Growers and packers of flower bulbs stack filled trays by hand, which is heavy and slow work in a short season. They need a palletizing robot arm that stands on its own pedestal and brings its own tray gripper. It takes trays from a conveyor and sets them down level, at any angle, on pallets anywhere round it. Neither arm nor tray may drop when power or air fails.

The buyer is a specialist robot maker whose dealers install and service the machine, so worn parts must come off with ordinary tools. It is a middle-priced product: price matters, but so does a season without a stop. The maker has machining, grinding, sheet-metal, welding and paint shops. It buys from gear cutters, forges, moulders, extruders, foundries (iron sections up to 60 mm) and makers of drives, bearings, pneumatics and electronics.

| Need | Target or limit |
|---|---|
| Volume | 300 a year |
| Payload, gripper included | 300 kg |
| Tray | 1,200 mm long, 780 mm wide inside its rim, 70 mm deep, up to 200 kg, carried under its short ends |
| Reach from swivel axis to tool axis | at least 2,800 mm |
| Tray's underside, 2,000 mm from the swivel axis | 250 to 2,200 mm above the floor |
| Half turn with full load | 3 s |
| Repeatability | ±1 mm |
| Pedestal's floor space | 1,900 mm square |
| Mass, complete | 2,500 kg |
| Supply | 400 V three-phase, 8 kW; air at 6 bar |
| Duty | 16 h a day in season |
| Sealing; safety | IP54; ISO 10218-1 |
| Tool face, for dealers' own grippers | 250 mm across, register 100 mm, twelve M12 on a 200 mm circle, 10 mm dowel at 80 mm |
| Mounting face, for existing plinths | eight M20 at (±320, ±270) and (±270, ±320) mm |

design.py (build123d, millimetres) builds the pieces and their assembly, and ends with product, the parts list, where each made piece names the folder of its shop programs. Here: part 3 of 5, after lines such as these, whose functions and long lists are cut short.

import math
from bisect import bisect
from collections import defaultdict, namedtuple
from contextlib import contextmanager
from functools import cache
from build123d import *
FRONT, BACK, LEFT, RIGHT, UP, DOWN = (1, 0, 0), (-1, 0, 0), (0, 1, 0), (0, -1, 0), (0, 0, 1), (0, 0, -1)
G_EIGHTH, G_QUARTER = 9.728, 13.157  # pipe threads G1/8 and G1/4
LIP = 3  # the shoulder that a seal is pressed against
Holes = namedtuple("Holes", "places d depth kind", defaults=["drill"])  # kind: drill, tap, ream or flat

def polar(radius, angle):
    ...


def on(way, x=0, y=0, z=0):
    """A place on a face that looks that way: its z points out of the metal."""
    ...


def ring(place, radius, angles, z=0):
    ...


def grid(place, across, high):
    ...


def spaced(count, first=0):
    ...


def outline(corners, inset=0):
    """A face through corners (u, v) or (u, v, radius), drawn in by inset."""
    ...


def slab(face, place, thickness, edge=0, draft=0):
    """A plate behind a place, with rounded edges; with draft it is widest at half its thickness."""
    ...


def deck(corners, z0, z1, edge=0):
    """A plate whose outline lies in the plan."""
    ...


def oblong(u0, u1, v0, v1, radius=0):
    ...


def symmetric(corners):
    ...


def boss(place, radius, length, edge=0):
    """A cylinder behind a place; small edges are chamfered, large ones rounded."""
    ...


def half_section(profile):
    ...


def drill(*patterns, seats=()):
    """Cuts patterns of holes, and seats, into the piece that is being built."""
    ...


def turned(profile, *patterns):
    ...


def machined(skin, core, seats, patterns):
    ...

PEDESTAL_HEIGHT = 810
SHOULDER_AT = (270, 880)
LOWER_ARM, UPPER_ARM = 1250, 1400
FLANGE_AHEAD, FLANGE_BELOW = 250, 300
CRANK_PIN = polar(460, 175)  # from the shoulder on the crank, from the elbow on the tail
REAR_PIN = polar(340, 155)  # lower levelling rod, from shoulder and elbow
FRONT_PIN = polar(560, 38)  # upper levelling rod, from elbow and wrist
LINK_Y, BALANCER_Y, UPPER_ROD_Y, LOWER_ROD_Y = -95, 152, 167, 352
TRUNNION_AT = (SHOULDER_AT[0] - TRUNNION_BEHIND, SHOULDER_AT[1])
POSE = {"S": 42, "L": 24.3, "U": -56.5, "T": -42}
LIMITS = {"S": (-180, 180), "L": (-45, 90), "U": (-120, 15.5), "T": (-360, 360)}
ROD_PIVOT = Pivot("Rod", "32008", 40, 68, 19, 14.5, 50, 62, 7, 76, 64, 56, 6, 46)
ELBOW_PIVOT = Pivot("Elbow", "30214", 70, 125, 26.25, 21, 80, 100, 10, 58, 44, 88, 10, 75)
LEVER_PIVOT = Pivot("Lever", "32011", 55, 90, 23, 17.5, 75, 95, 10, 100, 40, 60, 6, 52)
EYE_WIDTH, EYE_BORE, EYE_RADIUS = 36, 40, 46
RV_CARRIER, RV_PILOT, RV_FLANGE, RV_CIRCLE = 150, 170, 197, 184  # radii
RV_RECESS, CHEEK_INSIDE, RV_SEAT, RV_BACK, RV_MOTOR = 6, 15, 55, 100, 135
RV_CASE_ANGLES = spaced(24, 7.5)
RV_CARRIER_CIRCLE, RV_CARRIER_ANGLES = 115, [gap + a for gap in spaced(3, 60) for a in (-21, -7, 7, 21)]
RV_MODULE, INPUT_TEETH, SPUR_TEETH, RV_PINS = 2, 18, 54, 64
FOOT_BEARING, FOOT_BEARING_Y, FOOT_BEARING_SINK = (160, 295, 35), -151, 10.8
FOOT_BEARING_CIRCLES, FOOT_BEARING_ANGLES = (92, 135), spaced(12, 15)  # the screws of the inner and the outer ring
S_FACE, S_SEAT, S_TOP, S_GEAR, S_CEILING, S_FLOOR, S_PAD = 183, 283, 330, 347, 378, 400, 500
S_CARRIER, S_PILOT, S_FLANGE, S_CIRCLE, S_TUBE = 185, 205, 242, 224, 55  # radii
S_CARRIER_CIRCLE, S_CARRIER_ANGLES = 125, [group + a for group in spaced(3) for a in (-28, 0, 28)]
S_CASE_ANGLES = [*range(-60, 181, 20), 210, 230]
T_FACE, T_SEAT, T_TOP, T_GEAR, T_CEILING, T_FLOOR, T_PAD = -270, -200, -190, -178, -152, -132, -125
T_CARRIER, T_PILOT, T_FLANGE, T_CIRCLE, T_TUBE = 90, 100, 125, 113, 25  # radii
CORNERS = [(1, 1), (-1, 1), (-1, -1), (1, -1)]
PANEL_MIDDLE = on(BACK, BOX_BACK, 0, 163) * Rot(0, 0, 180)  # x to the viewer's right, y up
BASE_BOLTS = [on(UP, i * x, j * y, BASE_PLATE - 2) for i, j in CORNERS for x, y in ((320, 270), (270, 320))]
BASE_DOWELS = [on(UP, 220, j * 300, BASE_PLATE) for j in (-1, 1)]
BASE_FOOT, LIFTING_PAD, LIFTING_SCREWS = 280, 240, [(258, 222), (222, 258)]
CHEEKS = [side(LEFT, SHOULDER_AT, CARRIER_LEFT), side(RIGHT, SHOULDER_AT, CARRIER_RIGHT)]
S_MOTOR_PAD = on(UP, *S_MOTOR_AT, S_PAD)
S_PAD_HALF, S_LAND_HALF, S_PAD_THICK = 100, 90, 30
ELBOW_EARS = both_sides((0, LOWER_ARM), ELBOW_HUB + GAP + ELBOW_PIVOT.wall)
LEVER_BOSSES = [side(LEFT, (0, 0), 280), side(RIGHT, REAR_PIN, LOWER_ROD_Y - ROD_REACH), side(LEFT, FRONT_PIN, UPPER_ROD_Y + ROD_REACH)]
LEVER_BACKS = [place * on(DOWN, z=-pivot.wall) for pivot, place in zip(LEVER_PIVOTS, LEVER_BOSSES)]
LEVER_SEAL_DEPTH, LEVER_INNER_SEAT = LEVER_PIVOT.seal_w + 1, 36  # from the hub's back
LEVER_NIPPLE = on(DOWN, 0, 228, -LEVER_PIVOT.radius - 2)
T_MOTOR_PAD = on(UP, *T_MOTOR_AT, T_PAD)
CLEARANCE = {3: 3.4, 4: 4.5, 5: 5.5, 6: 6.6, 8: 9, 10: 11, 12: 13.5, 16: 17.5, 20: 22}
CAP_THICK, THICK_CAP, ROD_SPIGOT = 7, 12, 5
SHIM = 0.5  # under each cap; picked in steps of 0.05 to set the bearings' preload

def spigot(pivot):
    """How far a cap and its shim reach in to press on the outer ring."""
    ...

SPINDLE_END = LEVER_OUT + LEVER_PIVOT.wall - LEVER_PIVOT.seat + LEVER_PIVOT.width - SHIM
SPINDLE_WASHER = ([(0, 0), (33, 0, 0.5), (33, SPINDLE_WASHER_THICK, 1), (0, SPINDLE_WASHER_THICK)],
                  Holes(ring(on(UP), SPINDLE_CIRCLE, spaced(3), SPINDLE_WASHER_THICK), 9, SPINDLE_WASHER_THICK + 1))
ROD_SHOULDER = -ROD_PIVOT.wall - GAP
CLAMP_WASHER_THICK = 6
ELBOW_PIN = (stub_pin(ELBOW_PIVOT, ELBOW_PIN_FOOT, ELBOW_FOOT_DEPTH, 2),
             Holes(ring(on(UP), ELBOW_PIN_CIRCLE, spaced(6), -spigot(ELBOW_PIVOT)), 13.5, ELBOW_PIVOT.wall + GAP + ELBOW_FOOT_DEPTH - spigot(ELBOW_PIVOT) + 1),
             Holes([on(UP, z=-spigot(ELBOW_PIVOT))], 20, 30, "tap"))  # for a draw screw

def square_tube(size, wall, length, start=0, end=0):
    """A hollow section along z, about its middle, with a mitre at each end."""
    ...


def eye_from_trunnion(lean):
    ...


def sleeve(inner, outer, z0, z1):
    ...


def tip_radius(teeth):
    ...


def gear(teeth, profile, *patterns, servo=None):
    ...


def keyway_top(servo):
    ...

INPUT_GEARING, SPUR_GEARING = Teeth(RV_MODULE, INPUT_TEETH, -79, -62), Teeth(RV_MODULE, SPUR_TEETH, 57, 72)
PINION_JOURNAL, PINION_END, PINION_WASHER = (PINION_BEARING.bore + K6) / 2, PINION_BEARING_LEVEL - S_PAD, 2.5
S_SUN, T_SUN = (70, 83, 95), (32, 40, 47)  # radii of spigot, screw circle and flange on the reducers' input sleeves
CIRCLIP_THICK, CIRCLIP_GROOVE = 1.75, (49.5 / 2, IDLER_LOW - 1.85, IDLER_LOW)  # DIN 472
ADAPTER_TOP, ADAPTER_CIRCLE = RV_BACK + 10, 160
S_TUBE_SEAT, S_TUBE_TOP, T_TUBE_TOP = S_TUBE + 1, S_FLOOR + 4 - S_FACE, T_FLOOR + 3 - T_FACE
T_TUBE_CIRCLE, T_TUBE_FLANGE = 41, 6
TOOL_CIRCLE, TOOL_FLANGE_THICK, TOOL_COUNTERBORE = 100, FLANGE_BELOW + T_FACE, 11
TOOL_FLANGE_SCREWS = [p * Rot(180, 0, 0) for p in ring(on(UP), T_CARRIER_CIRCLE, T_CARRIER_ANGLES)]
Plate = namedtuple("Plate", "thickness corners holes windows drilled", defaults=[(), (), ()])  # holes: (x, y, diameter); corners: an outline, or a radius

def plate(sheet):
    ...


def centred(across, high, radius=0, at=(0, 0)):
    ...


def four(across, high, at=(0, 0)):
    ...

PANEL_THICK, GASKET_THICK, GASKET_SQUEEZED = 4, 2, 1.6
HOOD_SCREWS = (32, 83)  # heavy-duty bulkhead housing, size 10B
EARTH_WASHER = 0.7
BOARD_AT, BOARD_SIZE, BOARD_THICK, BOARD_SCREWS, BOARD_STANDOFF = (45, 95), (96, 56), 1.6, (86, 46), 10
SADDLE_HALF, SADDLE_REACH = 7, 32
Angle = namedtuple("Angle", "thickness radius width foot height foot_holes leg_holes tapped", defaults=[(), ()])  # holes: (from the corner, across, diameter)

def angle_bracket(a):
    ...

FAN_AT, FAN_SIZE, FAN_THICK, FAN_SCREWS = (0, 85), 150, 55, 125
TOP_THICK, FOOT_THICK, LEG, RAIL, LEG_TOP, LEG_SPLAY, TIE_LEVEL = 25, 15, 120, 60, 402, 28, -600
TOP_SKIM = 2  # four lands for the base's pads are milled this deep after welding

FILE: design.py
TOP_UNDER = TOP_SKIM - TOP_THICK
LEG_RISE = PEDESTAL_HEIGHT + TOP_UNDER - FOOT_THICK
RAIL_LEVEL = TOP_UNDER - RAIL / 2
ANCHOR_OUT = 98


def leg_radius(z):
    """How far a leg's middle is from the swivel axis at that height."""
    return LEG_TOP * math.sqrt(2) + (TOP_UNDER - z) * math.tan(math.radians(LEG_SPLAY))


PEDESTAL_TOP = Plate(TOP_THICK, [(i * x, j * y) for i, j in CORNERS for x, y in ((530, 420), (460, 490))[::i * j]], [(0, 0, 300)],
                     drilled=[Holes([on(UP, p.position.X, p.position.Y, TOP_THICK) for p in BASE_BOLTS], 20, TOP_THICK + 5, "tap"),
                              Holes([on(UP, p.position.X, p.position.Y, TOP_THICK) for p in BASE_DOWELS], 12, TOP_THICK + 2, "ream")])
PEDESTAL_HOLD_DOWNS = Holes(grid(on(UP, z=TOP_THICK), 490, 900), 12, TOP_THICK + 2)
PEDESTAL_LANDS = Holes(grid(on(UP, z=TOP_THICK), 2 * BASE_FOOT, 2 * BASE_FOOT), 160, TOP_SKIM, "flat")
PEDESTAL_FOOT = Plate(FOOT_THICK, oblong(-85, 128, -75, 75, 8), [(ANCHOR_OUT, 0, 18)])
PEDESTAL_LEG = (LEG, 6, LEG_RISE / math.cos(math.radians(LEG_SPLAY)), -LEG_SPLAY, -LEG_SPLAY)
PEDESTAL_RAIL = (RAIL, 5, math.sqrt(2) * (leg_radius(RAIL_LEVEL) - LEG / 2), -45, 45)
PEDESTAL_TIE = (RAIL, 5, math.sqrt(2) * (leg_radius(TIE_LEVEL) - LEG / 2), -45, 45)


def make_pedestal_top():
    return machined(plate(PEDESTAL_TOP), None, [], [PEDESTAL_HOLD_DOWNS, PEDESTAL_LANDS])


def make_pedestal_foot():
    return plate(PEDESTAL_FOOT)


def make_pedestal_leg():
    return square_tube(*PEDESTAL_LEG)


def make_pedestal_rail():
    return square_tube(*PEDESTAL_RAIL)


def make_pedestal_tie():
    return square_tube(*PEDESTAL_TIE)


# ---------------------------------------------------------------- tray gripper, in the flange's frame

GRIPPER_PLATE, GRIPPER_DISC_THICK, BED_TOP, GUSSET_Y = 10, 15, -185, 62
PROFILE, RAIL_X, RAIL_LENGTH, BEAM_YS = 45, 357.5, 1090, (120, 355)
FRAME_TOP = BED_TOP - GRIPPER_PLATE
FRAME_LEVEL, BEAM_LENGTH = FRAME_TOP - PROFILE / 2, 2 * RAIL_X - PROFILE
CLAW_Y, CLAW_THICK, CLAW_SHAFT_D, CLAW_LEVER_PIN, CLAW_OPEN = 580, 8, 20, (18, 42), 54
HINGE_SCREW_YS, CYLINDER_PIN_LEVEL = (470, 520), -120
CLAW_SHAFT_LENGTH = 2 * RAIL_X + PROFILE + 2 * CLAW_THICK + 10
BOX_SIZE, BOX_X, BOX_FEET, BOX_STAND = (150, 340, 158), 205, (90, 120), 46
BED_BOLTS, REGULATOR_AT, GRIPPER_POST_AT = four(200, 2 * BEAM_YS[0]), (0, -185), (0, 16)
TOOL_BOLTS = [polar(TOOL_CIRCLE, a) for a in (0, 60, 90, 120, 180, 240, 270, 300)]
GRIPPER_DISC = Plate(GRIPPER_DISC_THICK, 122, [(0, 0, 90), *[(*p, 13.5) for p in TOOL_BOLTS]], drilled=[Holes([on(UP, 80, 0, GRIPPER_DISC_THICK)], 10, GRIPPER_DISC_THICK + 2, "ream")])
GRIPPER_GUSSET = Plate(GRIPPER_PLATE, [(-115, BED_TOP), (115, BED_TOP), (75, -GRIPPER_DISC_THICK), (-75, -GRIPPER_DISC_THICK)], [(0, -90, 70)])
GRIPPER_BED = Plate(GRIPPER_PLATE, [(275, 150, 15), (-275, 150, 15), (-275, -150, 15), (-40, -150, 10), (-40, -215, 15), (40, -215, 15), (40, -150, 10), (275, -150, 15)],
                    [(*p, 9) for p in BED_BOLTS + four(*BOX_FEET, (BOX_X, 0)) + four(*BOX_FEET, (-BOX_X, 0)) + [REGULATOR_AT]],
                    drilled=[Holes([on(UP, *GRIPPER_POST_AT, GRIPPER_PLATE)], 10, GRIPPER_PLATE + 3, "tap")])
HINGE_ROOT = HINGE_SCREW_YS[0] - CLAW_Y - 18
# The hinge plates' fingers hold a 1200 mm tray endways. Its edge lies on a flat hook outboard of the shaft, so its weight keeps the claw shut
# without air while it sags less than 19 mm, and the claw then opens only when the tray is set down
FINGER, HOOK_TIP, HOOK_LEVEL = 22, 6, -115
HINGE_PLATE = Plate(CLAW_THICK, [(HINGE_ROOT, -22, 10), (FINGER, -22, 6), (FINGER, -93, 10), (FINGER + 10, -113, 3), (FINGER + 24, -113, 3), (FINGER + 24, 22, 10), (HINGE_ROOT, 22, 10)],
                    [(y - CLAW_Y, 0, 9) for y in HINGE_SCREW_YS], drilled=[Holes([on(UP, z=CLAW_THICK)], CLAW_SHAFT_D + 3, CLAW_THICK + 2, "ream")])
CLAW = Plate(CLAW_THICK, [(-22, 24, 12), (-22, -22, 12), (FINGER + 2, -22, 6), (FINGER + 2, HOOK_LEVEL, 2), (HOOK_TIP, HOOK_LEVEL, 2), (HOOK_TIP, -133, 2), (58, -133, 8), (58, 24, 12)],
             [(0, 0, CLAW_SHAFT_D + 0.2)])
# A T-shaped plate hangs the rail on each end of an inner beam
JOINT_ON_BEAM, JOINT_ON_RAIL, JOINT_THICK = 292, (-30, 30), 6
JOINT_PLATE = Plate(JOINT_THICK, symmetric([(RAIL_X + PROFILE / 2, 45, 4), (RAIL_X - PROFILE / 2, 45, 4), (JOINT_ON_BEAM + 12, PROFILE / 2, 10), (JOINT_ON_BEAM - 14, PROFILE / 2, 4)]),
                    [(JOINT_ON_BEAM, 0, 9), *[(RAIL_X, y, 9) for y in JOINT_ON_RAIL]])
CLAW_LEVER = Plate(CLAW_THICK, [(-30, -20, 12), (14, -20, 12), (46, 58, 12), (6, 58, 12)], [(0, 0, CLAW_SHAFT_D + 0.2)],
                   drilled=[Holes([on(UP, *CLAW_LEVER_PIN, CLAW_THICK)], 6, CLAW_THICK + 3, "tap")])
CYLINDER_EYE, BRACKET_THICK, BRACKET_BOLTS = 15.8, 6, (40, 72)
CYLINDER_BRACKET = Angle(BRACKET_THICK, 8, 50, 90, CYLINDER_PIN_LEVEL - FRAME_TOP + 16, [(x, 0, 9) for x in BRACKET_BOLTS], [(32, -14, 7), (32, 14, 7), (58, 14, 7)],
                         [Holes([on(BACK, z=CYLINDER_PIN_LEVEL - FRAME_TOP)], 6, BRACKET_THICK + 3, "tap")])
CYLINDER_PLANE = CYLINDER_EYE / 2 + 0.1  # from the cylinder's middle to bracket and lever
GUIDE_Y, GUIDE_BOLTS, GUIDE_PROUD = 240, (-20, 20), 8
TRAY_GUIDE = Angle(BRACKET_THICK, 8, 70, 52, 45, [(PROFILE / 2 + GUIDE_PROUD, y, 9) for y in GUIDE_BOLTS])  # it reaches inside the tray's rim, and holds it sideways
SLOT_QUARTER = [(22.5, -22.5), (22.5, -4), (18, -4), (18, -9), (14, -9), (10, -5), (10, 5), (14, 9), (18, 9), (18, 4), (22.5, 4)]  # 45 series profile, slot 8
SLOT_PROFILE = [(x * c - y * s, x * s + y * c) for c, s in ((1, 0), (0, 1), (-1, 0), (0, -1)) for x, y in SLOT_QUARTER]
PROFILE_CORE = 6.8


def beam_ends():
    return Holes([on(UP, z=BEAM_LENGTH / 2), on(DOWN, z=-BEAM_LENGTH / 2)], 8, 26, "tap")


def cross_holes(stations):
    return Holes([on(FRONT, PROFILE / 2, 0, z) for z in stations], 9, PROFILE + 1)


GRIPPER_RAIL = (RAIL_LENGTH, cross_holes([k * y for k in (-1, 1) for y in BEAM_YS + HINGE_SCREW_YS]),
                Holes([on(LEFT, 0, PROFILE / 2, k * middle + y) for k in (-1, 1) for middle, ys in ((GUIDE_Y, GUIDE_BOLTS), (BEAM_YS[0], JOINT_ON_RAIL)) for y in ys], 9, PROFILE + 1))
INNER_BEAM = (BEAM_LENGTH, beam_ends(), cross_holes([k * x for k in (-1, 1) for x in (BED_BOLTS[1][0], JOINT_ON_BEAM)]))
OUTER_BEAM = (BEAM_LENGTH, beam_ends(), cross_holes([CYLINDER_PLANE + x for x in BRACKET_BOLTS]))


def slotted_bar(length, *patterns):
    with BuildPart() as bar:
        with BuildSketch() as section:
            add(outline(SLOT_PROFILE))
            Circle(PROFILE_CORE / 2, mode=Mode.SUBTRACT)
        extrude(section.sketch, length / 2, both=True)
        drill(*patterns)
    return bar.part


def make_gripper_disc():
    return plate(GRIPPER_DISC)


def make_gripper_gusset():
    return plate(GRIPPER_GUSSET)


def make_gripper_bed():
    return plate(GRIPPER_BED)


def make_gripper_rail():
    return slotted_bar(*GRIPPER_RAIL)


def make_inner_beam():
    return slotted_bar(*INNER_BEAM)


def make_outer_beam():
    return slotted_bar(*OUTER_BEAM)


def make_hinge_plate():
    return plate(HINGE_PLATE)


def make_joint_plate():
    return plate(JOINT_PLATE)


def make_claw():
    return plate(CLAW)


def make_claw_lever():
    return plate(CLAW_LEVER)


def make_cylinder_bracket():
    return angle_bracket(CYLINDER_BRACKET)


def make_tray_guide():
    return angle_bracket(TRAY_GUIDE)


def round_bar(d, length):
    with BuildPart() as bar:
        Cylinder(d / 2, length)
    return bar.part


CLAW_SHAFT = (CLAW_SHAFT_D, CLAW_SHAFT_LENGTH)
LONG_TIE_BAR, MIDDLE_TIE_BAR = (8, 238), (8, 190)  # the harness is tied to them


def make_claw_shaft():
    return round_bar(*CLAW_SHAFT)


def make_long_tie_bar():
    return round_bar(*LONG_TIE_BAR)


def make_middle_tie_bar():
    return round_bar(*MIDDLE_TIE_BAR)


# ---------------------------------------------------------------- bought: fasteners, bearings and seals

SCREW_HEAD = {3: (5.5, 2.5), 4: (7, 3), 5: (8.5, 4), 6: (10, 5), 8: (13, 6), 10: (16, 8), 12: (18, 10), 16: (24, 14), 20: (30, 17)}


def hexagon(flats, z0, z1):
    return deck([polar(flats / math.sqrt(3), a) for a in spaced(6)], z0, z1)


def socketed(profile, flats, depth):
    top = max(p[1] for p in profile)
    with BuildPart() as screw:
        revolve(half_section(profile), Axis.Z)
        add(hexagon(flats, top - depth, top), mode=Mode.SUBTRACT)
    return screw.part


def make_screw(d, length):
    head, flats = SCREW_HEAD[d]
    return socketed([(0, -length), (d / 2, -length), (d / 2, 0), (head / 2, 0), (head / 2, d), (0, d)], flats, 0.55 * d)


def make_cover_screw():
    return socketed([(0, -12), (3, -12), (3, 0), (5.25, 0), (5.25, 0.5), (4.75, 1.3), (3.6, 2.5), (2.4, 3.3), (0, 3.3)], 4, 2.1)


def make_set_screw(d, length):
    return socketed([(0, -length), (d / 2, -length), (d / 2, 0), (0, 0)], d / 2, d / 2)


def make_screw_plug():
    return socketed([(0, -8), (G_EIGHTH / 2, -8), (G_EIGHTH / 2, 0), (7, 0), (7, 4), (0, 4)], 5, 5)


def make_shoulder_screw():
    top = 2 * CYLINDER_PLANE
    return socketed([(0, -11), (3, -11), (3, 0), (3.98, 0), (3.98, top), (6.5, top), (6.5, top + 5.5), (0, top + 5.5)], 4, 3.3)


def with_hexagon(profile, flats, z0, z1, hole=0):
    with BuildPart() as piece:
        add(hexagon(flats, z0, z1))
        if profile:
            revolve(half_section(profile), Axis.Z)
        if hole:
            Hole(hole / 2)
    return piece.part


def make_lifting_bolt():
    return with_hexagon([(0, -55), (8, -55), (8, 1), (0, 1)], 24, 0, 10)


GREASE_NIPPLE_D = 6  # thread, major diameter
GREASE_NIPPLE_DEEP = 5.5  # length of the thread
GREASE_NIPPLE_AF = 7  # hexagon, across flats
GREASE_NIPPLE_BODY = 3  # height of the hexagon
GREASE_NIPPLE_ANGLE = 0  # the head's lean from the thread's axis
GREASE_NIPPLE_Z = 3  # height at which the head's axis leaves the thread's
GREASE_NIPPLE_OUT = 0  # along the head's axis to its foot
GREASE_NIPPLE_HEAD = 6.5  # diameter of the head's bead, which the coupler grips


def make_grease_nipple_nipple():
    lean = math.radians(GREASE_NIPPLE_ANGLE)
    along = (math.sin(lean), 0, math.cos(lean))
    with BuildPart() as nipple:
        Cylinder(GREASE_NIPPLE_D / 2, GREASE_NIPPLE_DEEP, align=(Align.CENTER, Align.CENTER, Align.MAX))
        chamfer(nipple.edges().group_by(Axis.Z)[0], 0.6)
        with BuildSketch():
            RegularPolygon(GREASE_NIPPLE_AF / 2, 6, major_radius=False, rotation=30)  # a flat faces +x
        extrude(amount=GREASE_NIPPLE_BODY)
        with BuildSketch(Plane(origin=(0, 0, GREASE_NIPPLE_Z), x_dir=(along[2], 0, -along[0]), z_dir=(0, -1, 0))):  # half the head
            f = GREASE_NIPPLE_OUT
            Polygon((0, 0), (3, 0), (3, f), (2.45, f + 1.4), (2.45, f + 2.8), (GREASE_NIPPLE_HEAD / 2, f + 3.8), (GREASE_NIPPLE_HEAD / 2, f + 4.9), (1.6, f + 7.5), (0, f + 7.5), align=None)
        revolve(axis=Axis((0, 0, GREASE_NIPPLE_Z), along))
        with Locations(Plane(origin=(0, 0, GREASE_NIPPLE_Z), x_dir=(along[2], 0, -along[0]), z_dir=along).offset(GREASE_NIPPLE_OUT + 7.5)):
            Cylinder(1, 1, mode=Mode.SUBTRACT)
            with Locations((0, 0, -0.9)):
                Sphere(0.9)  # the ball that closes it
        with Locations((0, 0, -GREASE_NIPPLE_DEEP)):
            Cylinder(1.25, GREASE_NIPPLE_DEEP + GREASE_NIPPLE_Z, align=(Align.CENTER, Align.CENTER, Align.MIN), mode=Mode.SUBTRACT)
    return nipple.part


THICK_WASHER = 4  # DIN 6340 and DIN 7349: they spread a screw's load on aluminium, and bridge the profile's slot


def make_washer(hole, outside, thickness=THICK_WASHER):
    return sleeve(hole / 2, outside / 2, 0, thickness)


def make_circlip():
    outside = CIRCLIP_GROOVE[0]
    with BuildPart() as clip:
        with BuildSketch() as blank:
            Circle(outside)
            with Locations((0.9, 0)):
                Circle(outside - 3.5, mode=Mode.SUBTRACT)
            with Locations(*[polar(outside - 5, a) for a in (-32, 32)]):
                Circle(3.2)
                Circle(1.25, mode=Mode.SUBTRACT)
            add(outline([(0, 0), polar(40, -24), polar(40, 24)]), mode=Mode.SUBTRACT)
        extrude(blank.sketch, CIRCLIP_THICK)
    return clip.part


def make_nut(d):
    """A self-locking nut."""
    flats, thread, height = {4: (7, 3.2, 5), 6: (10, 5.2, 7), 8: (13, 6.8, 9.2)}[d]
    return with_hexagon([(0, thread), (0.47 * flats, thread), (0.4 * flats, height), (0, height)], flats, 0, thread, d)


def make_tie_saddle():
    """It clips onto a tie bar, and the harness is tied along its tail."""
    with BuildPart() as saddle:
        with BuildSketch() as side_view:
            add(outline(oblong(-7, SADDLE_REACH + 12, -SADDLE_HALF, SADDLE_HALF, 2)))
            with Locations((-5, 0)):
                SlotCenterToCenter(10, 8, mode=Mode.SUBTRACT)
        extrude(side_view.sketch, 8, both=True)
    return saddle.part


def make_cable_post():
    return with_hexagon([(0, -14), (5, -14), (5, 1), (0, 1)], 17, 0, 160)


def make_board_standoff():
    with BuildPart() as standoff:
        add(with_hexagon([(0, -3), (1.5, -3), (1.5, 1), (0, 1)], 5.5, 0, BOARD_STANDOFF))
        drill(Holes([on(UP, z=BOARD_STANDOFF)], 3, 7, "flat"))
    return standoff.part


def make_floor_anchor():
    return with_hexagon([(0, -FOOT_THICK), (8, -FOOT_THICK), (8, 0), (15, 0), (15, 3), (8, 3), (8, 26, 1), (0, 26)], 24, 3, 17)


def make_swivel_dog():
    return turned([(0, -20), (6, -20), (6, 0), (21, 0), (21, 42, 2), (0, 42)])


def make_buffer():
    return turned([(0, -14), (4, -14), (4, 0), (22, 0), (22, 4), (16, 22, 3), (0, 22)])


def make_eye_bolt():
    with BuildPart() as bolt:
        revolve(half_section([(0, -30), (10, -30), (10, 0), (20, 0), (20, 8), (13, 28), (0, 28)]), Axis.Z)
        with Locations(Pos(0, 0, 60) * Rot(90, 0, 0)):
            Torus(36, 9)
    return bolt.part


Rollers = namedtuple("Rollers", "width inner_corner outer_corner d count angle lean apex reach")  # from the bearings' data sheets
ROLLERS = {"32008": Rollers(19, 1, 1, 6.6, 22, 13.856, 12.358, -114.304, 126.157), "30210": Rollers(20, 1.5, 1.5, 9.4, 20, 15.996, 14.12, -127.99, 143.474),
           "30214": Rollers(24, 2, 1.5, 12.9, 20, 15.996, 14.144, -179.922, 199.5), "32011": Rollers(23, 1.5, 1.5, 8.2, 24, 15.2, 13.67, -138.24, 153.4)}
STANDING = (Align.CENTER, Align.CENTER, Align.MIN)


def make_bearing_cup(pivot):
    rollers = ROLLERS[pivot.bearing]
    slope = math.tan(math.radians(rollers.angle))
    with BuildPart() as cup:
        Cylinder(pivot.od / 2, pivot.cup, align=STANDING)
        fillet(cup.edges().filter_by(GeomType.CIRCLE).sort_by(Axis.Z)[0], rollers.outer_corner)
        Cone(0.04 - rollers.apex * slope, 0.04 + (pivot.cup - rollers.apex) * slope, pivot.cup, align=STANDING, mode=Mode.SUBTRACT)
    return cup.part


def make_bearing_cone(pivot):
    """The inner ring with its rollers and their cage."""
    width, corner, _, d, count, angle, lean, apex, reach = ROLLERS[pivot.bearing]
    taper, long = math.radians(angle - lean), 0.68 * width
    low, high, front = pivot.width - 0.87 * width, pivot.width - 0.19 * width, pivot.width - width
    r_low, r_high = ((z - apex) * math.tan(math.radians(lean) - taper) + 0.05 for z in (low, high))
    cage, flare = (pivot.bore + pivot.od) / 4 + 0.2 * d, 0.41 * width * math.tan(math.radians(lean))
    with BuildPart() as cone:
        with Locations((0, 0, (low + high) / 2)):
            Cone(cage - flare, cage + flare, 0.82 * width)
            Cone(cage - flare - 0.12 * d, cage + flare - 0.12 * d, 0.82 * width, mode=Mode.SUBTRACT)
        with Locations(*[Rot(0, 0, a) * Pos(0, 0, apex) * Rot(0, lean, 0) * Pos(0, 0, reach) for a in spaced(count)]):
            Cone((reach - long / 2) * math.tan(taper), (reach + long / 2) * math.tan(taper), long)
        revolve(half_section([(pivot.bore / 2, front), (r_low + 0.12 * d, front), (r_low + 0.12 * d, low), (r_low, low), (r_high, high), (r_high + 0.35 * d, high),
                              (r_high + 0.35 * d, pivot.width), (pivot.bore / 2, pivot.width)]), Axis.Z)
        fillet(cone.edges().filter_by(GeomType.CIRCLE).group_by(Axis.Z)[-1].sort_by(SortBy.RADIUS)[0], corner)
    return cone.part


def make_lip_seal(d, od, width):
    r, h = d / 2, (od - d) / 2
    section = [(0.25, 0), (0.93, 0), (1, 0.1), (1, 1), (0.76, 1), (0.72, 0.28), (0.36, 0.28), (0.4, 0.9), (0.25, 0.95), (0, 0.76), (0, 0.68), (0.22, 0.28)]
    return turned([(r + a * h, b * width) for a, b in section])


def make_pivot_seal(pivot):
    return make_lip_seal(pivot.seal_d, pivot.seal_od, pivot.seal_w)


SHIM_BORES = {68: 55, 90: 70, 125: 100}  # DIN 988


def make_shim(pivot):
    return sleeve(SHIM_BORES[pivot.od] / 2, pivot.od / 2 - 0.1, 0, SHIM)


def make_straight_outer(b):
    """The outer ring of a cylindrical roller bearing, with its rollers."""
    race, low, high = b.track / 2 + b.roller - 0.05, 3, b.width - 3
    with BuildPart() as outer:
        revolve(half_section([(race - 1.5, 0), (b.od / 2, 0, 0.6), (b.od / 2, b.width, 0.6), (race - 1.5, b.width), (race - 1.5, high), (race, high), (race, low), (race - 1.5, low)]), Axis.Z)
        with Locations(*ring(on(UP), (b.track + b.roller) / 2 + RUN, spaced(b.count), low)):
            Cylinder(b.roller / 2, high - low, align=STANDING)
    return outer.part


def make_straight_inner(b):
    foot = [(b.rib / 2, 0), (b.rib / 2, 3 - RUN), (b.track / 2, 3 - RUN)] if b.rib else [(b.track / 2, 0, 0.8)]
    return turned([(b.bore / 2, 0, 0.6), *foot, (b.track / 2, b.width, 0.8), (b.bore / 2, b.width, 0.6)])


FOOT_BEARING_TAPPED = Holes(ring(on(DOWN), FOOT_BEARING_CIRCLES[0], FOOT_BEARING_ANGLES), 10, FOOT_BEARING[2], "flat")
FOOT_BEARING_SCREWS = ring(on(DOWN, z=FOOT_BEARING_SINK), FOOT_BEARING_CIRCLES[1], FOOT_BEARING_ANGLES)


def crossed_race(play):
    bore, od, width = FOOT_BEARING
    pitch = (bore + od) / 4 + play
    return [(pitch, 0), (pitch, width / 2 - 8), (pitch + 8, width / 2), (pitch, width / 2 + 8), (pitch, width)]

def make_foot_bearing_outer():
    _, od, width = FOOT_BEARING
    return turned([(od / 2, 0, 1.5), (od / 2, width, 1.5), *crossed_race(RUN)[::-1]], Holes(FOOT_BEARING_SCREWS, 11, width, "flat"),
                  Holes([p * Pos(0, 0, FOOT_BEARING_SINK) for p in FOOT_BEARING_SCREWS], 17.5, FOOT_BEARING_SINK, "flat"))


def make_foot_bearing_inner():
    bore, _, width = FOOT_BEARING
    return turned([(bore / 2, 0, 1.5), *crossed_race(-RUN), (bore / 2, width, 1.5)], FOOT_BEARING_TAPPED)


O_RING_CORD, O_RING_GROOVE, O_RING_WIDTH = 3, 2.4, 4


def make_o_ring(radius):
    with BuildPart() as seal:
        Torus(radius, O_RING_CORD / 2)
    return seal.part


def groove(radius, z, way=-1):
    """Corners of an O-ring's groove in a round face; way is -1 outside and 1 inside."""
    floor = radius + way * O_RING_GROOVE
    return [(radius, z - O_RING_WIDTH / 2), (floor, z - O_RING_WIDTH / 2), (floor, z + O_RING_WIDTH / 2), (radius, z + O_RING_WIDTH / 2)][::-way]


def face_groove(radius, z):
    """Corners of an O-ring's groove in a face that looks down."""
    return [(radius + u * O_RING_WIDTH / 2, z + v * O_RING_GROOVE) for u, v in ((-1, 0), (-1, 1), (1, 1), (1, 0))]


# ---------------------------------------------------------------- bought: reducers and servo motors

RUN = 0.03  # between the fixed and the turning part of a unit
RV_DECK, RV_SPUR_CIRCLE, RV_PILOT_RING, RV_COVER_RING = 56, RV_MODULE * (INPUT_TEETH + SPUR_TEETH) / 2, 42, RV_BACK - 3
RV_FACE_RING, T_FACE_RING = 141.5, 31.5  # radii of the O-rings in the carriers' faces


def main_bearings(radius, levels):
    """The two rows of balls between a reducer's case and its carrier."""
    return [corner for z in levels for corner in ((radius, z - 5), (radius + 4, z), (radius, z + 5))]


RV_CASE_TAPPED = Holes(ring(on(UP), ADAPTER_CIRCLE, spaced(8, 22.5), RV_BACK), 8, 18, "tap")


def make_shoulder_reducer_case():
    bore, pilot = RV_CARRIER + RUN, RV_PILOT - RUN
    return turned([(bore, 12), (pilot, 12, 1), *groove(pilot, RV_PILOT_RING), (pilot, RV_SEAT), (RV_FLANGE, RV_SEAT, 1), (RV_FLANGE, RV_BACK, 1), (bore, RV_BACK),
                   *groove(bore, RV_COVER_RING, 1), *main_bearings(bore, (24, 66))[::-1]],
                  Holes(ring(on(UP), RV_CIRCLE, RV_CASE_ANGLES, RV_BACK), 13.5, RV_BACK - RV_SEAT, "flat"), RV_CASE_TAPPED)


def make_shoulder_reducer_carrier():
    r = RV_CARRIER - RUN
    return turned([(0, 0), *face_groove(RV_FACE_RING, 0), (r, 0, 1), *main_bearings(r, (24, 66)), (r, 88, 1), (131, 88), (131, RV_DECK), (25, RV_DECK), (25, 15), (0, 15)],
                  Holes(ring(on(UP), RV_CARRIER_CIRCLE, RV_CARRIER_ANGLES, RV_DECK), 17.5, RV_DECK, "flat"), Holes(ring(on(UP), RV_SPUR_CIRCLE, spaced(3), RV_DECK), 40, 44, "flat"))


def make_shoulder_reducer_spur():
    """A spur gear on its eccentric shaft."""
    g, shaft = SPUR_GEARING, 20 - RUN
    return gear(g, [(0, 12 + RUN), (shaft, 12 + RUN), (shaft, g.z0), (tip_radius(g), g.z0), (tip_radius(g), g.z1), (30, g.z1), (28, g.z1 - 2), (14, g.z1 - 2), (14, g.z1 + 5, 1), (0, g.z1 + 5)])


LID = 4  # the end wall of a hollow reducer's case


def lid(bore, sun, top):
    return [(sun + 0.5, top), (sun + 0.5, top - LID), (bore, top - LID)]


def hollow_carrier(face, top, radius, tube, sun, *patterns, grooves=()):
    r, end = radius - RUN, top - LID - 1
    return turned([(tube, face, 1), *grooves, (r, face, 1), *main_bearings(r, (face + 24, top - 16)), (r, end), (sun + RUN, end), (sun + RUN, top - 30), (tube, top - 30)], *patterns)


def sun_holes(sun, top, gear_level, screw):
    return Holes(ring(on(UP), sun[1], spaced(6), gear_level), screw, gear_level - top - 2, "flat")


def sun_sleeve(tube, sun, top, gear_level, holes):
    bore, low = tube + 0.6, top - 30 + RUN
    return turned([(bore, low), (sun[0], low), (sun[0], top + 2), (sun[2], top + 2), (sun[2], gear_level), (sun[0] - 0.02, gear_level), (sun[0] - 0.02, gear_level + 8, 0.8),
                   (bore, gear_level + 8)], holes)


S_CASE_TAPPED = Holes(ring(on(UP), S_CIRCLE, S_CASE_ANGLES, S_SEAT), 12, 30, "tap")
S_CARRIER_TAPPED = Holes([p * Rot(180, 0, 0) for p in ring(on(UP), S_CARRIER_CIRCLE, S_CARRIER_ANGLES, S_FACE)], 20, 40, "tap")
T_CARRIER_TAPPED = [Holes([Pos(0, 0, T_FACE) * p for p in TOOL_FLANGE_SCREWS], 10, 20, "tap"), Holes(ring(on(DOWN, z=T_FACE), T_TUBE_CIRCLE, spaced(6)), 5, 13, "tap")]
S_SUN_TAPPED, T_SUN_TAPPED = sun_holes(S_SUN, S_TOP, S_GEAR, 8), sun_holes(T_SUN, T_TOP, T_GEAR, 5)
T_CASE_LOW, T_CASE_SCREWS = T_FACE + 8, ring(on(DOWN, z=T_FACE + 19), T_CIRCLE, spaced(8, 22.5))
S_RING_LEVEL, T_RING_LEVEL = S_SEAT + 12, T_SEAT + 5


def make_swivel_reducer_case():
    bore, pilot = S_CARRIER + RUN, S_PILOT - RUN
    return turned([(bore, S_FACE + 11), (215, S_FACE + 11, 2), (215, 232), (S_FLANGE, 232, 2), (S_FLANGE, S_SEAT), (pilot, S_SEAT), *groove(pilot, S_RING_LEVEL), (pilot, S_TOP, 1),
                   *lid(bore, S_SUN[0], S_TOP), *main_bearings(bore, (S_FACE + 24, S_TOP - 16))[::-1]], S_CASE_TAPPED)


def make_swivel_reducer_carrier():
    return hollow_carrier(S_FACE, S_TOP, S_CARRIER, S_TUBE_SEAT, S_SUN[0], S_CARRIER_TAPPED)


def make_swivel_reducer_input():
    return sun_sleeve(S_TUBE, S_SUN, S_TOP, S_GEAR, S_SUN_TAPPED)


def make_flange_reducer_case():
    bore, pilot = T_CARRIER + RUN, T_PILOT - RUN
    return turned([(bore, T_CASE_LOW), (T_FLANGE, T_CASE_LOW, 1), (T_FLANGE, T_SEAT, 1), (pilot, T_SEAT), *groove(pilot, T_RING_LEVEL), (pilot, T_TOP, 1), *lid(bore, T_SUN[0], T_TOP),
                   *main_bearings(bore, (T_FACE + 24, T_TOP - 16))[::-1]],
                  Holes(T_CASE_SCREWS, 11, 55, "flat"), Holes([p * Pos(0, 0, 11) for p in T_CASE_SCREWS], 18, 11, "flat"))


def make_flange_reducer_carrier():
    return hollow_carrier(T_FACE, T_TOP, T_CARRIER, T_TUBE + RUN, T_SUN[0], *T_CARRIER_TAPPED, grooves=face_groove(T_FACE_RING, T_FACE))


def make_flange_reducer_input():
    return sun_sleeve(T_TUBE, T_SUN, T_TOP, T_GEAR, T_SUN_TAPPED)


def motor_block(servo, size, z0, z1):
    """A length of a motor's frame, fluted at the corners for the screws."""
    with BuildPart() as block:
        with BuildSketch(Plane.XY.offset(z0)) as section:
            RectangleRounded(size, size, 8)
            with PolarLocations(1.14 * servo.circle, 4, 45):
                Circle(0.28 * servo.circle, mode=Mode.SUBTRACT)
        extrude(section.sketch, z1 - z0)
    return block.part


def power_socket(servo):
    return on(RIGHT, 0, -servo.square / 2 - 20, (servo.stator + servo.brake) / 2)


def encoder_socket(servo):
    return on(RIGHT, 0, -0.3 * servo.square - 14, (servo.brake + servo.length) / 2)


def make_motor_stator(servo):
    rotor, flange = 0.22 * servo.square, 1.5 * servo.screw
    with BuildPart() as stator:
        add(deck(centred(servo.square, servo.square, 12), 0, flange))
        add([motor_block(servo, servo.square - 10, flange, servo.stator), motor_block(servo, servo.square - 2, flange, 2.6 * flange), boss(on(DOWN, z=-4), servo.spigot / 2 - RUN, 5, 1)])
        add([deck(centred(servo.square - 4, 7, 0, (0, v * servo.square)), 2.6 * flange, servo.stator).moved(Rot(0, 0, a)) for a in (0, 90) for v in (-0.18, 0, 0.18)])
        revolve(half_section([(0, -5), (servo.shaft / 2 + RUN, -5), (servo.shaft / 2 + RUN, 30), (rotor + 1, 30), (rotor + 1, servo.stator), (0, servo.stator)]), Axis.Z, mode=Mode.SUBTRACT)
        drill(Holes(ring(on(UP), servo.circle, spaced(4, 45), flange), CLEARANCE[servo.screw], flange, "flat"))
    return stator.part


def rotor_hole(servo):
    return Holes([on(DOWN, z=-servo.shaft_length)], servo.key, 28, "tap")


def make_motor_rotor(servo):
    shaft, rotor = servo.shaft / 2 - 0.01, 0.22 * servo.square
    with BuildPart() as piece:
        revolve(half_section([(0, -servo.shaft_length), (shaft, -servo.shaft_length, 1), (shaft, 30 + RUN), (rotor, 30 + RUN), (rotor, servo.stator - RUN), (10, servo.stator - RUN),
                              (10, servo.brake + 12), (0, servo.brake + 12)]), Axis.Z)
        add(deck(oblong(servo.shaft / 4 + 2, keyway_top(servo) - 0.3, 0.01 - servo.key / 2, servo.key / 2 - 0.01), 6 - servo.shaft_length, -6))
        drill(rotor_hole(servo))
    return piece.part


def make_motor_brake(servo):
    with BuildPart() as brake:
        add(motor_block(servo, servo.square - 2, servo.stator, servo.brake))
        add([deck(centred(6, 4, 0, (servo.square / 2, v * servo.square / 20)), servo.stator + 5, servo.brake - 5).moved(Rot(0, 0, a)) for a in (0, 90, 180) for v in range(-4, 5)],
            mode=Mode.SUBTRACT)  # cooling fins
        Hole(10 + RUN)
        add(boss(power_socket(servo), 17, 24, 1))
    return brake.part


def make_motor_encoder(servo):
    with BuildPart() as encoder:
        add(deck(centred(0.5 * servo.square, 0.6 * servo.square, 20), servo.brake, servo.length))
        fillet(encoder.edges().group_by(Axis.Z)[-1], 6)
        add(boss(encoder_socket(servo), 12.5, 16, 1))
        drill(Holes([on(DOWN, z=servo.brake)], 21, 13, "flat"))
    return encoder.part


def make_fan():
    with BuildPart() as fan:
        add(deck(centred(FAN_SIZE, FAN_SIZE, 10), 0, FAN_THICK))
        Hole(70)
        add([boss(on(UP, z=FAN_THICK), 30, FAN_THICK - 6, 3), *[deck(centred(144, 6), FAN_THICK - 4, FAN_THICK).moved(Rot(0, 0, a)) for a in (45, 135)],
             *[sleeve(r, r + 2, FAN_THICK - 3, FAN_THICK) for r in (38, 48, 58)]])
        with Locations(*[Rot(0, 0, a) * Pos(47, 0, 26) * Rot(40, 0, 0) for a in spaced(5)]):
            Box(40, 36, 2)
        drill(Holes(grid(on(UP, z=FAN_THICK), FAN_SCREWS, FAN_SCREWS), 4.5, FAN_THICK, "flat"))
    return fan.part


# ---------------------------------------------------------------- bought: connectors and pneumatics

HOUSING_HEIGHT, HOOD_HEIGHT, HOOD_WIDTH, INSERT_DEPTH = 26, 62, 43, 16
LATCH_PINS = (HOUSING_HEIGHT - 9, HOUSING_HEIGHT + 12)
HOOD_OUTLET = on(RIGHT, 0, -62, HOUSING_HEIGHT + 36)
SIGNAL_OUTLET, SIGNAL_THREAD = on(RIGHT, 0, -34, 102), (23, 8, 20)  # diameter, from, to
AIR_OUTLET, AIR_NIPPLE = on(UP, 0, -6, 92), 24


def latch_pins(z):
    return boss(on(FRONT, HOOD_WIDTH / 2 + 3, 0, z), 2.5, HOOD_WIDTH + 6)


def make_bulkhead_socket():
    with BuildPart() as housing:
        add([deck(centred(HOOD_WIDTH, 93, 4), 0, 4), deck(centred(HOOD_WIDTH, 73, 5), 4, HOUSING_HEIGHT), deck(centred(34, 64, 2), -INSERT_DEPTH, HOUSING_HEIGHT + 8),
             latch_pins(LATCH_PINS[0])])
        drill(Holes(grid(on(UP, z=4), *HOOD_SCREWS), 4.5, 4, "flat"))
    return housing.part


def make_cable_hood():
    with BuildPart() as hood:
        add(deck(centred(HOOD_WIDTH, 73, 5), HOUSING_HEIGHT, HOUSING_HEIGHT + HOOD_HEIGHT))
        fillet(hood.edges().group_by(Axis.Z)[-1], 4)
        add([boss(HOOD_OUTLET, 18, 30, 2), latch_pins(LATCH_PINS[1])])
        add(deck(centred(34.1, 64.1, 2), HOUSING_HEIGHT, HOUSING_HEIGHT + 8), mode=Mode.SUBTRACT)
    return hood.part


def make_locking_clip():
    """A stirrup whose slots take the pins of housing and hood."""
    half = HOOD_WIDTH / 2
    with BuildPart() as clip:
        add(deck([(-half - 1.5, -4), (-half, -4), (-half, 39, 3), (half, 39, 3), (half, -4), (half + 1.5, -4), (half + 1.5, 40.5, 4.5), (-half - 1.5, 40.5, 4.5)],
                 LATCH_PINS[0] - 7, LATCH_PINS[1] + 7))
        with BuildSketch(Plane.YZ) as slots:
            with Locations(*[(-5, z) for z in LATCH_PINS]):
                SlotCenterToCenter(10, 5)
        extrude(slots.sketch, HOOD_WIDTH, both=True, mode=Mode.SUBTRACT)
    return clip.part


def make_signal_socket():
    d, z0, z1 = SIGNAL_THREAD
    return turned([(0, -INSERT_DEPTH), (10, -INSERT_DEPTH), (10, 0), (14, 0), (14, z0), (d / 2, z0), (d / 2, z1), (0, z1)])


def make_signal_plug():
    d, z0, z1 = SIGNAL_THREAD
    with BuildPart() as plug:
        revolve(half_section([(0, z1), (d / 2, z1), (d / 2, z0), (17, z0, 1), (17, 32, 1), (14, 32), (14, 118, 4), (0, 118)]), Axis.Z)
        add(boss(SIGNAL_OUTLET, 11, 36, 2))
    return plug.part


AIR_SPINDLE = on(LEFT, 0, 40, 54)


def make_air_valve():
    with BuildPart() as valve:
        add(with_hexagon([(0, -AIR_NIPPLE), (8, -AIR_NIPPLE), (8, 0), (10, 0), (10, 32), (0, 32)], 22, 0, 10))
        add([deck(centred(38, 44, 3), 30, 78, 2), boss(AIR_OUTLET, 12, 16, 1), boss(AIR_SPINDLE, 4, 20)])
    return valve.part


def make_air_valve_knob():
    with BuildPart() as knob:
        add(slab(outline(centred(26, 30, 8)), AIR_SPINDLE * Pos(0, 0, 22), 40, 3))
        add(boss(AIR_SPINDLE, 4, 20), mode=Mode.SUBTRACT)
    return knob.part


def make_lock_nut(d):
    return with_hexagon(None, d + 4, 0, 3, d)


PORT_LEVEL = 119
BOX_SOCKET = on(BACK, -BOX_SIZE[0] / 2 - 6, 0, BOX_STAND + 25)
BOX_INLETS = [on(BACK, -BOX_SIZE[0] / 2 - 6, y, PORT_LEVEL) for y in (-155, 155)]
BOX_PORTS = [on(LEFT, x, BOX_SIZE[1] / 2 + 6, BOX_STAND + 25) for x in (-50, -10)]
BOX_SENSOR = on(LEFT, -30, BOX_SIZE[1] / 2 + 6, BOX_STAND + 60)
BOX_TAPPED = Holes([on(DOWN, *p) for p in four(*BOX_FEET)], 8, 20, "tap")
REGULATOR_PORTS = [on(way, 24 * way[0], 24 * way[1], PORT_LEVEL) for way in (LEFT, FRONT, BACK)]
REGULATOR_THREADS = Holes([port * Pos(0, 0, -2) for port in REGULATOR_PORTS], G_QUARTER, 11, "flat")
REGULATOR_TAPPED = Holes([on(DOWN)], 8, 20, "tap")


def make_valve_box():
    """A bought enclosure on four feet, with its valve and terminals; the door looks along +x."""
    x, y, z = BOX_SIZE
    with BuildPart() as box:
        add(deck(oblong(-x / 2, x / 2 - 14, -y / 2, y / 2, 3), BOX_STAND, BOX_STAND + z))
        add([deck(oblong(0, x / 2 - 5, 4 - y / 2, y / 2 - 4), BOX_STAND + 4, BOX_STAND + z - 4), deck(oblong(x / 2 - 12, x / 2, -y / 2, y / 2, 3), BOX_STAND, BOX_STAND + z),
             *[boss(on(DOWN, *p), 11, BOX_STAND + 1) for p in four(*BOX_FEET)], boss(BOX_SOCKET, 9.5, 12, 1), boss(BOX_SENSOR, 6, 8),
             *[boss(port, 7, 8) for port in BOX_INLETS + BOX_PORTS]])
        drill(BOX_TAPPED)
    return box.part


def make_filter_regulator():
    with BuildPart() as regulator:
        revolve(half_section([(0, 0), (12, 0), (12, 45), (19, 52), (19, 145), (16, 145), (16, 178, 3), (0, 178)]), Axis.Z)
        add(deck(centred(44, 44, 4), PORT_LEVEL - 19, PORT_LEVEL + 19))
        drill(REGULATOR_TAPPED, REGULATOR_THREADS)
    return regulator.part


def make_hose_fitting():
    return turned([(2, -8), (G_QUARTER / 2, -8), (G_QUARTER / 2, 0), (8, 0), (8, 2, 0.5), (2, 2)])


CYLINDER_SPAN = (CLAW_Y + CLAW_LEVER_PIN[0] - BEAM_YS[1], FRAME_LEVEL + CLAW_LEVER_PIN[1] - CYLINDER_PIN_LEVEL)
CYLINDER_LENGTH, BARREL, STROKE = math.hypot(*CYLINDER_SPAN), (36, 150), (-39.8, 0.2)  # the claws are shut at the end of the stroke
CYLINDER_PORTS = [on(RIGHT, 0, -24, z) for z in (BARREL[0] + 10, BARREL[1] - 10)]
CYLINDER_SWITCH = on(DOWN, -18, 0, BARREL[1] - 46)  # it reports that the claw is shut


def cylinder_eye(z, neck):
    with BuildPart() as eye:
        with BuildSketch(Plane.YZ) as lug:
            with Locations((0, z + neck / 2)):
                SlotCenterToCenter(abs(neck), 20, rotation=90)
            with Locations((0, z)):
                Circle(4.02, mode=Mode.SUBTRACT)
        extrude(lug.sketch, CYLINDER_EYE / 2, both=True)
    return eye.part


def make_cylinder_barrel():
    z0, z1 = BARREL
    with BuildPart() as barrel:
        revolve(half_section([(0, z0), (15, z0, 1), (15, z0 + 20), (13.5, z0 + 20), (13.5, z1 - 20), (15, z1 - 20), (15, z1, 1), (5 + RUN, z1), (5 + RUN, z1 - 20), (12.5, z1 - 20),
                              (12.5, z1 - 80), (0, z1 - 80)]), Axis.Z)
        add([cylinder_eye(0, 34), slab(outline(centred(11, 8, 1)), CYLINDER_SWITCH, 24), *[boss(port, 5, 11) for port in CYLINDER_PORTS]])
    return barrel.part


def make_cylinder_rod():
    piston = BARREL[1] - 20 - STROKE[1]
    with BuildPart() as rod:
        revolve(half_section([(0, piston - 20), (12.5 - RUN, piston - 20), (12.5 - RUN, piston), (5, piston), (5, CYLINDER_LENGTH - 20), (0, CYLINDER_LENGTH - 20)]), Axis.Z)
        add(cylinder_eye(CYLINDER_LENGTH, -18))
    return rod.part




def at(frame, point, y=0):
    return frame * Pos(point[0], y, point[1])


def spot(frame, x=0, y=0, z=0):
    return list((frame * Pos(x, y, z)).position)


def toward(frame, way=UP):
    return list((frame * Pos(way)).position - frame.position)


def degrees_of(point):
    return math.degrees(math.atan2(point[1], point[0]))


BASE = Pos(0, 0, PEDESTAL_HEIGHT) * Rot(0, 0, 90)
TURRET = BASE * Rot(0, 0, POSE["S"])
SHOULDER = at(TURRET, SHOULDER_AT)
LOWER = SHOULDER * Rot(0, POSE["L"], 0)
CRANK = SHOULDER * Rot(0, -POSE["U"], 0)
ELBOW = LOWER * Pos(0, 0, LOWER_ARM) * Rot(0, -POSE["L"], 0)
UPPER = ELBOW * Rot(0, -POSE["U"], 0)
WRIST = UPPER * Pos(UPPER_ARM, 0, 0) * Rot(0, POSE["U"], 0)
T_AXIS = WRIST * Pos(FLANGE_AHEAD, 0, 0)
FLANGE = T_AXIS * Pos(0, 0, -FLANGE_BELOW) * Rot(0, 0, POSE["T"])
LINK = at(CRANK, CRANK_PIN, LINK_Y) * Rot(0, POSE["U"] + POSE["L"], 0)
LOWER_ROD = at(SHOULDER, REAR_PIN, LOWER_ROD_Y) * Rot(0, POSE["L"] - 90, 0)
UPPER_ROD = at(ELBOW, FRONT_PIN, UPPER_ROD_Y) * Rot(0, -POSE["U"], 0)
DRUM = at(TURRET, TRUNNION_AT, BALANCER_Y) * Rot(0, -degrees_of(eye_from_trunnion(POSE["L"])), 0)
PANEL = BASE * PANEL_MIDDLE * Pos(0, 0, GASKET_SQUEEZED)
PANEL_FACE = PANEL * Pos(0, 0, PANEL_THICK)
OVER = Rot(180, 0, 0)
MOTORS = {"S": TURRET * S_MOTOR_PAD, "L": TURRET * CHEEKS[0] * Pos(0, 0, RV_MOTOR) * Rot(0, 0, 180), "U": TURRET * CHEEKS[1] * Pos(0, 0, RV_MOTOR),
          "T": WRIST * T_MOTOR_PAD * Rot(0, 0, 180)}
SHROUD = MOTORS["S"] * on(RIGHT, y=-S_PAD_HALF)
GRIPPER_HALVES = [FLANGE, FLANGE * Rot(0, 0, 180)]
BOXES, REGULATOR = [half * Pos(BOX_X, 0, BED_TOP) for half in GRIPPER_HALVES], FLANGE * Pos(*REGULATOR_AT, BED_TOP)
CYLINDER = Pos(0, BEAM_YS[1], CYLINDER_PIN_LEVEL) * Rot(degrees_of(CYLINDER_SPAN) - 90, 0, 0)

# ---------------------------------------------------------------- putting it together, step by step

PLACES, BODIES = defaultdict(list), defaultdict(list, base=[])
JOINS, JOINTS, COUPLES, LOOPS, DRIVES, BENCHES = [], [], [], [], [], [[]]


def copy(piece, place, body):
    PLACES[piece].append(place)
    BODIES[body].append(f"{piece}-{len(PLACES[piece])}")
    return BODIES[body][-1]


def step(names, way=None, travel=60):
    BENCHES[-1].append({"put": list(names), **({"from": way, "travel": travel} if BENCHES[-1] else {})})
    return names


def put(piece, place, body, travel=60, way=UP, **joins):
    """One copy, brought in from a way of its own frame and joined to what is named."""
    name, = step([copy(piece, place, body)], toward(place, way), travel)
    JOINS.extend([name, other, kind] for kind, others in joins.items() for other in ([others] if isinstance(others, str) else others))
    return name


def put_all(piece, places, body, travel=60):
    return step([copy(piece, place, body) for place in places], toward(places[0]), travel)


def screws(d, length, places, body, frame=Location()):
    """Class 12.9, set with thread locker, as are the posts, studs and set screws; it also seals the threads that open into grease."""
    return put_all(f"Screw M{d}x{length}", [frame * place for place in places], body, length + 5)


def washers(piece, places, body):
    """Gives the places on top of them."""
    put_all(piece, places, body, 25)
    return [place * Pos(0, 0, THICK_WASHER) for place in places]


def nuts(d, places, grip, body):
    return put_all(f"Nut M{d}", [place * on(DOWN, z=-grip) for place in places], body, 25)


@contextmanager
def bench(name, way, travel, path=None):
    """What is put inside is built aside, and then brought in as one."""
    BENCHES.append([])
    yield
    steps = BENCHES.pop()
    BENCHES[-1] += [{"group": name, "steps": steps}, {"put": ["@" + name], **({"path": path} if path else {"from": way, "travel": travel})}]


def hinge(name, fixed, moving, frame, axis=LEFT, **more):
    JOINTS.append({"name": name, "type": "hinge", "on": fixed, "moves": moving, "at": spot(frame), "axis": toward(frame, axis), **more})


def loop(first, second, frame, axis=LEFT):
    LOOPS.append({"between": [first, second], "at": spot(frame), "axis": toward(frame, axis)})


def couple(follower, driver, ratio, *between, **more):
    COUPLES.append({"follows": follower, "drive": driver, "ratio": ratio, "between": list(between), **more})


def from_pose(axis):
    return [limit - POSE[axis] for limit in LIMITS[axis]]


def meshing(turn, teeth, bearing, other_teeth):
    """The turn of a gear that lies toward bearing from one that is turned by turn."""
    return bearing + 180 + (180 - (turn - bearing) * teeth) / other_teeth


def fit_bearing(pivot, place, housing, housing_body, pin, pin_body, way):
    cup, cone = step([copy(f"{pivot.name} bearing cup", place, housing_body), copy(f"{pivot.name} bearing cone", place, pin_body)], way, pivot.seat + 5)
    JOINS.append([cone, pin, "press"])
    JOINS.append([cup, housing, "press"])


def fit_seal(pivot, face, housing, body):
    put(f"{pivot.name} seal", face * Pos(0, 0, LIP - pivot.wall), body, pivot.wall + 5, press=housing)


def fit_cap(piece, pivot, face, body, thickness=CAP_THICK, crown=CAP_THICK):
    if pivot is not LEVER_PIVOT:
        put(f"{pivot.name} shim", face * Pos(0, 0, -spigot(pivot)), body, 25)
    put(piece, face, body, 25)
    screws(pivot.screw, 5 * round((thickness + 1.9 * pivot.screw) / 5), ring(face, pivot.circle, spaced(4, 45), thickness), body)
    if crown:
        put("Cap plug", face * Pos(0, 0, crown), body, 10)


def close_ear(pivot, face, housing, housing_body, pin, pin_body, cap="Fork cap", *cap_sizes):
    fit_seal(pivot, face, housing, housing_body)
    fit_bearing(pivot, face * Pos(0, 0, -spigot(pivot)) * OVER, housing, housing_body, pin, pin_body, toward(face))
    fit_cap(cap, pivot, face, housing_body, *cap_sizes)


def fit_stub(pivot, face, housing, housing_body, hub, hub_body, *cap):
    place = UPPER * Pos(0, 0, -LOWER_ARM) * LOWER.inverse() * face if pivot is ELBOW_PIVOT else face
    pin = put(f"{pivot.name} pin", place, hub_body, 125, press=hub)
    if pivot is ELBOW_PIVOT:
        screws(12, 90, ELBOW_PIN[1].places, hub_body, place)
    close_ear(pivot, face, housing, housing_body, pin, hub_body, *cap)


def fit_rod_pivot(face, housing, housing_body, pin_body):
    """A pin on two opposed taper bearings; the shim under the cap sets their preload."""
    pin = f"Rod pin-{len(PLACES['Rod pin']) + 1}"
    fit_seal(ROD_PIVOT, face, housing, housing_body)
    put("Rod sleeve", face, pin_body, 90)
    fit_bearing(ROD_PIVOT, face * Pos(0, 0, -ROD_PIVOT.seat), housing, housing_body, pin, pin_body, toward(face))
    put("Rod pin", face, pin_body, 120)
    fit_bearing(ROD_PIVOT, face * Pos(0, 0, -ROD_SPIGOT) * OVER, housing, housing_body, pin, pin_body, toward(face))
    fit_cap("Rod cap", ROD_PIVOT, face, housing_body)


def fit_lever(spindle):
    """The lever goes onto its spindle with the inner bearing in it; the shim under the washer sets the pair's preload."""
    face, back, tip = ELBOW * LEVER_BOSSES[0], ELBOW * LEVER_BACKS[0], LOWER * ELBOW_EARS[0] * Pos(0, 0, SPINDLE_END)
    with bench("lever", toward(face), 100):
        lever = put("Levelling lever", ELBOW, "lever")
        fit_bearing(LEVER_PIVOT, back * Pos(0, 0, -LEVER_INNER_SEAT), lever, "lever", spindle, "lower arm", toward(back))
        put("Lever seal", back * on(DOWN, z=LEVER_PIVOT.seal_w - LEVER_SEAL_DEPTH), "lever", 20, DOWN, press=lever)
        put("Grease nipple", ELBOW * LEVER_NIPPLE, "lever", 10)
    fit_bearing(LEVER_PIVOT, face * Pos(0, 0, -LEVER_PIVOT.seat), lever, "lever", spindle, "lower arm", toward(face))
    put("Spindle shim", tip, "lower arm", 25)
    put("Spindle washer", tip * Pos(0, 0, SHIM), "lower arm", 25)
    screws(8, 25, SPINDLE_WASHER[1].places, "lower arm", tip * Pos(0, 0, SHIM))
    fit_cap("Lever cap", LEVER_PIVOT, face, "lever")


def clamp_eye(face, body):
    outside = face * Pos(0, 0, ROD_SHOULDER - EYE_WIDTH) * OVER
    put("Clamp washer", outside, body, 20)
    screws(12, 30, [outside * Pos(0, 0, CLAMP_WASHER_THICK)], body)


def weld_rod(tube, frame, length, body):
    with bench(body, toward(frame, UP), 150):
        name = put(tube, frame * on(FRONT, x=length / 2), body)
        for end in (frame * on(RIGHT), frame * on(RIGHT, x=length) * Rot(0, 0, 180)):
            put("Rod eye", end, body, way=BACK, weld=name)


def fit_motor(axis, servo, body, pinion, teeth, screw, turn):
    """A servo motor with its pinion keyed and screwed on, and liquid gasket under its flange; gives the stator, the rotor and the pinion."""
    place, rotor_body = MOTORS[axis], f"{axis} rotor"
    shaft = place * Rot(0, 0, turn)
    with bench(f"{axis} motor", toward(place), 45 - teeth.z0):
        stator, _, _, rotor = step([*[copy(f"{servo.name} motor {part}", place, body) for part in ("stator", "brake", "encoder")], copy(f"{servo.name} motor rotor", shaft, rotor_body)])
        wheel = put(pinion, shaft, rotor_body, way=DOWN)
        under = shaft * on(DOWN, z=PINION_END if axis == "S" else teeth.z0)
        if axis == "S":
            put("Pinion bearing inner", under * OVER, rotor_body, 25, DOWN, press=wheel)
            put("Pinion washer", under, rotor_body, 15)
            under *= Pos(0, 0, PINION_WASHER)
        screws(servo.key, screw, [under], rotor_body)
    screws(servo.screw, {12: 40, 8: 25}[servo.screw], ring(place, servo.circle, spaced(4, 45), 1.5 * servo.screw), body)
    hinge(rotor_body, body, rotor_body, place, UP)
    return stator, rotor, wheel


EFFICIENCY, BIG_TORQUE, SMALL_TORQUE = 0.82, (35, 87), (11.5, 28)  # rated and peak N m at the motor's shaft
FREE_AT = {"U": -22, "L": 53}
SPEEDS = {"S": 90, "L": 100, "U": 110, "T": 195}
REDUCER_RATED = {"S": 5880, "L": 5390, "U": 5390, "T": 980}  # N m; they bear 2.5 times as much while speeding up


def drive(axis, stator, rotor, torque, ratio):
    rated, peak = (math.floor(min(t * ratio * EFFICIENCY, share * REDUCER_RATED[axis]) / 10) * 10 for t, share in zip(torque, (1, 2.5)))
    DRIVES.append({"joint": axis, "by": [stator, rotor], "rated": rated, "peak": peak, "speed": SPEEDS[axis], "brake": True})


def fit_tie_bar(bar, casting, place, body, *way_out):
    """A bar is glued into a casting, and a saddle is clipped onto it along the bar's x."""
    name = put(bar, place, body, 260, glue=casting)
    saddle = copy("Tie saddle", place, body)
    BENCHES[-1].append({"put": [saddle], "path": [toward(place, move) for move in way_out]})
    JOINS.append([saddle, name, "clamp"])


def fit_earth(place):
    """The washer's teeth bite through the paint."""
    put("Earth lock washer", place, "base", 15)
    put("Earth screw", place * Pos(0, 0, EARTH_WASHER), "base", 15)


def build_pedestal():
    top = put("Pedestal top", BASE * Pos(0, 0, TOP_UNDER), "base")
    middle, low = TOP_UNDER - LEG_RISE / 2, FOOT_THICK - PEDESTAL_HEIGHT
    diagonals = [BASE * Rot(0, 0, a) for a in spaced(4, 45)]
    legs = [put("Pedestal leg", d * Pos(leg_radius(middle), 0, middle) * Rot(0, -LEG_SPLAY, 0), "base", way=DOWN, weld=top) for d in diagonals]
    for piece, z, more in (("Pedestal rail", RAIL_LEVEL, [top]), ("Pedestal tie", TIE_LEVEL, [])):
        for k, angle in enumerate(spaced(4)):
            put(piece, BASE * Rot(0, 0, angle) * on(RIGHT, (leg_radius(z) + LEG / 2) / math.sqrt(2), 0, z), "base", 150, FRONT, weld=[legs[k - 1], legs[k], *more])
    for d, leg in zip(diagonals, legs):
        put("Pedestal foot", d * Pos(leg_radius(low), 0, -PEDESTAL_HEIGHT), "base", 250, FRONT, weld=leg)
    put_all("Floor anchor", [d * Pos(leg_radius(low) + ANCHOR_OUT, 0, low) for d in diagonals], "base")
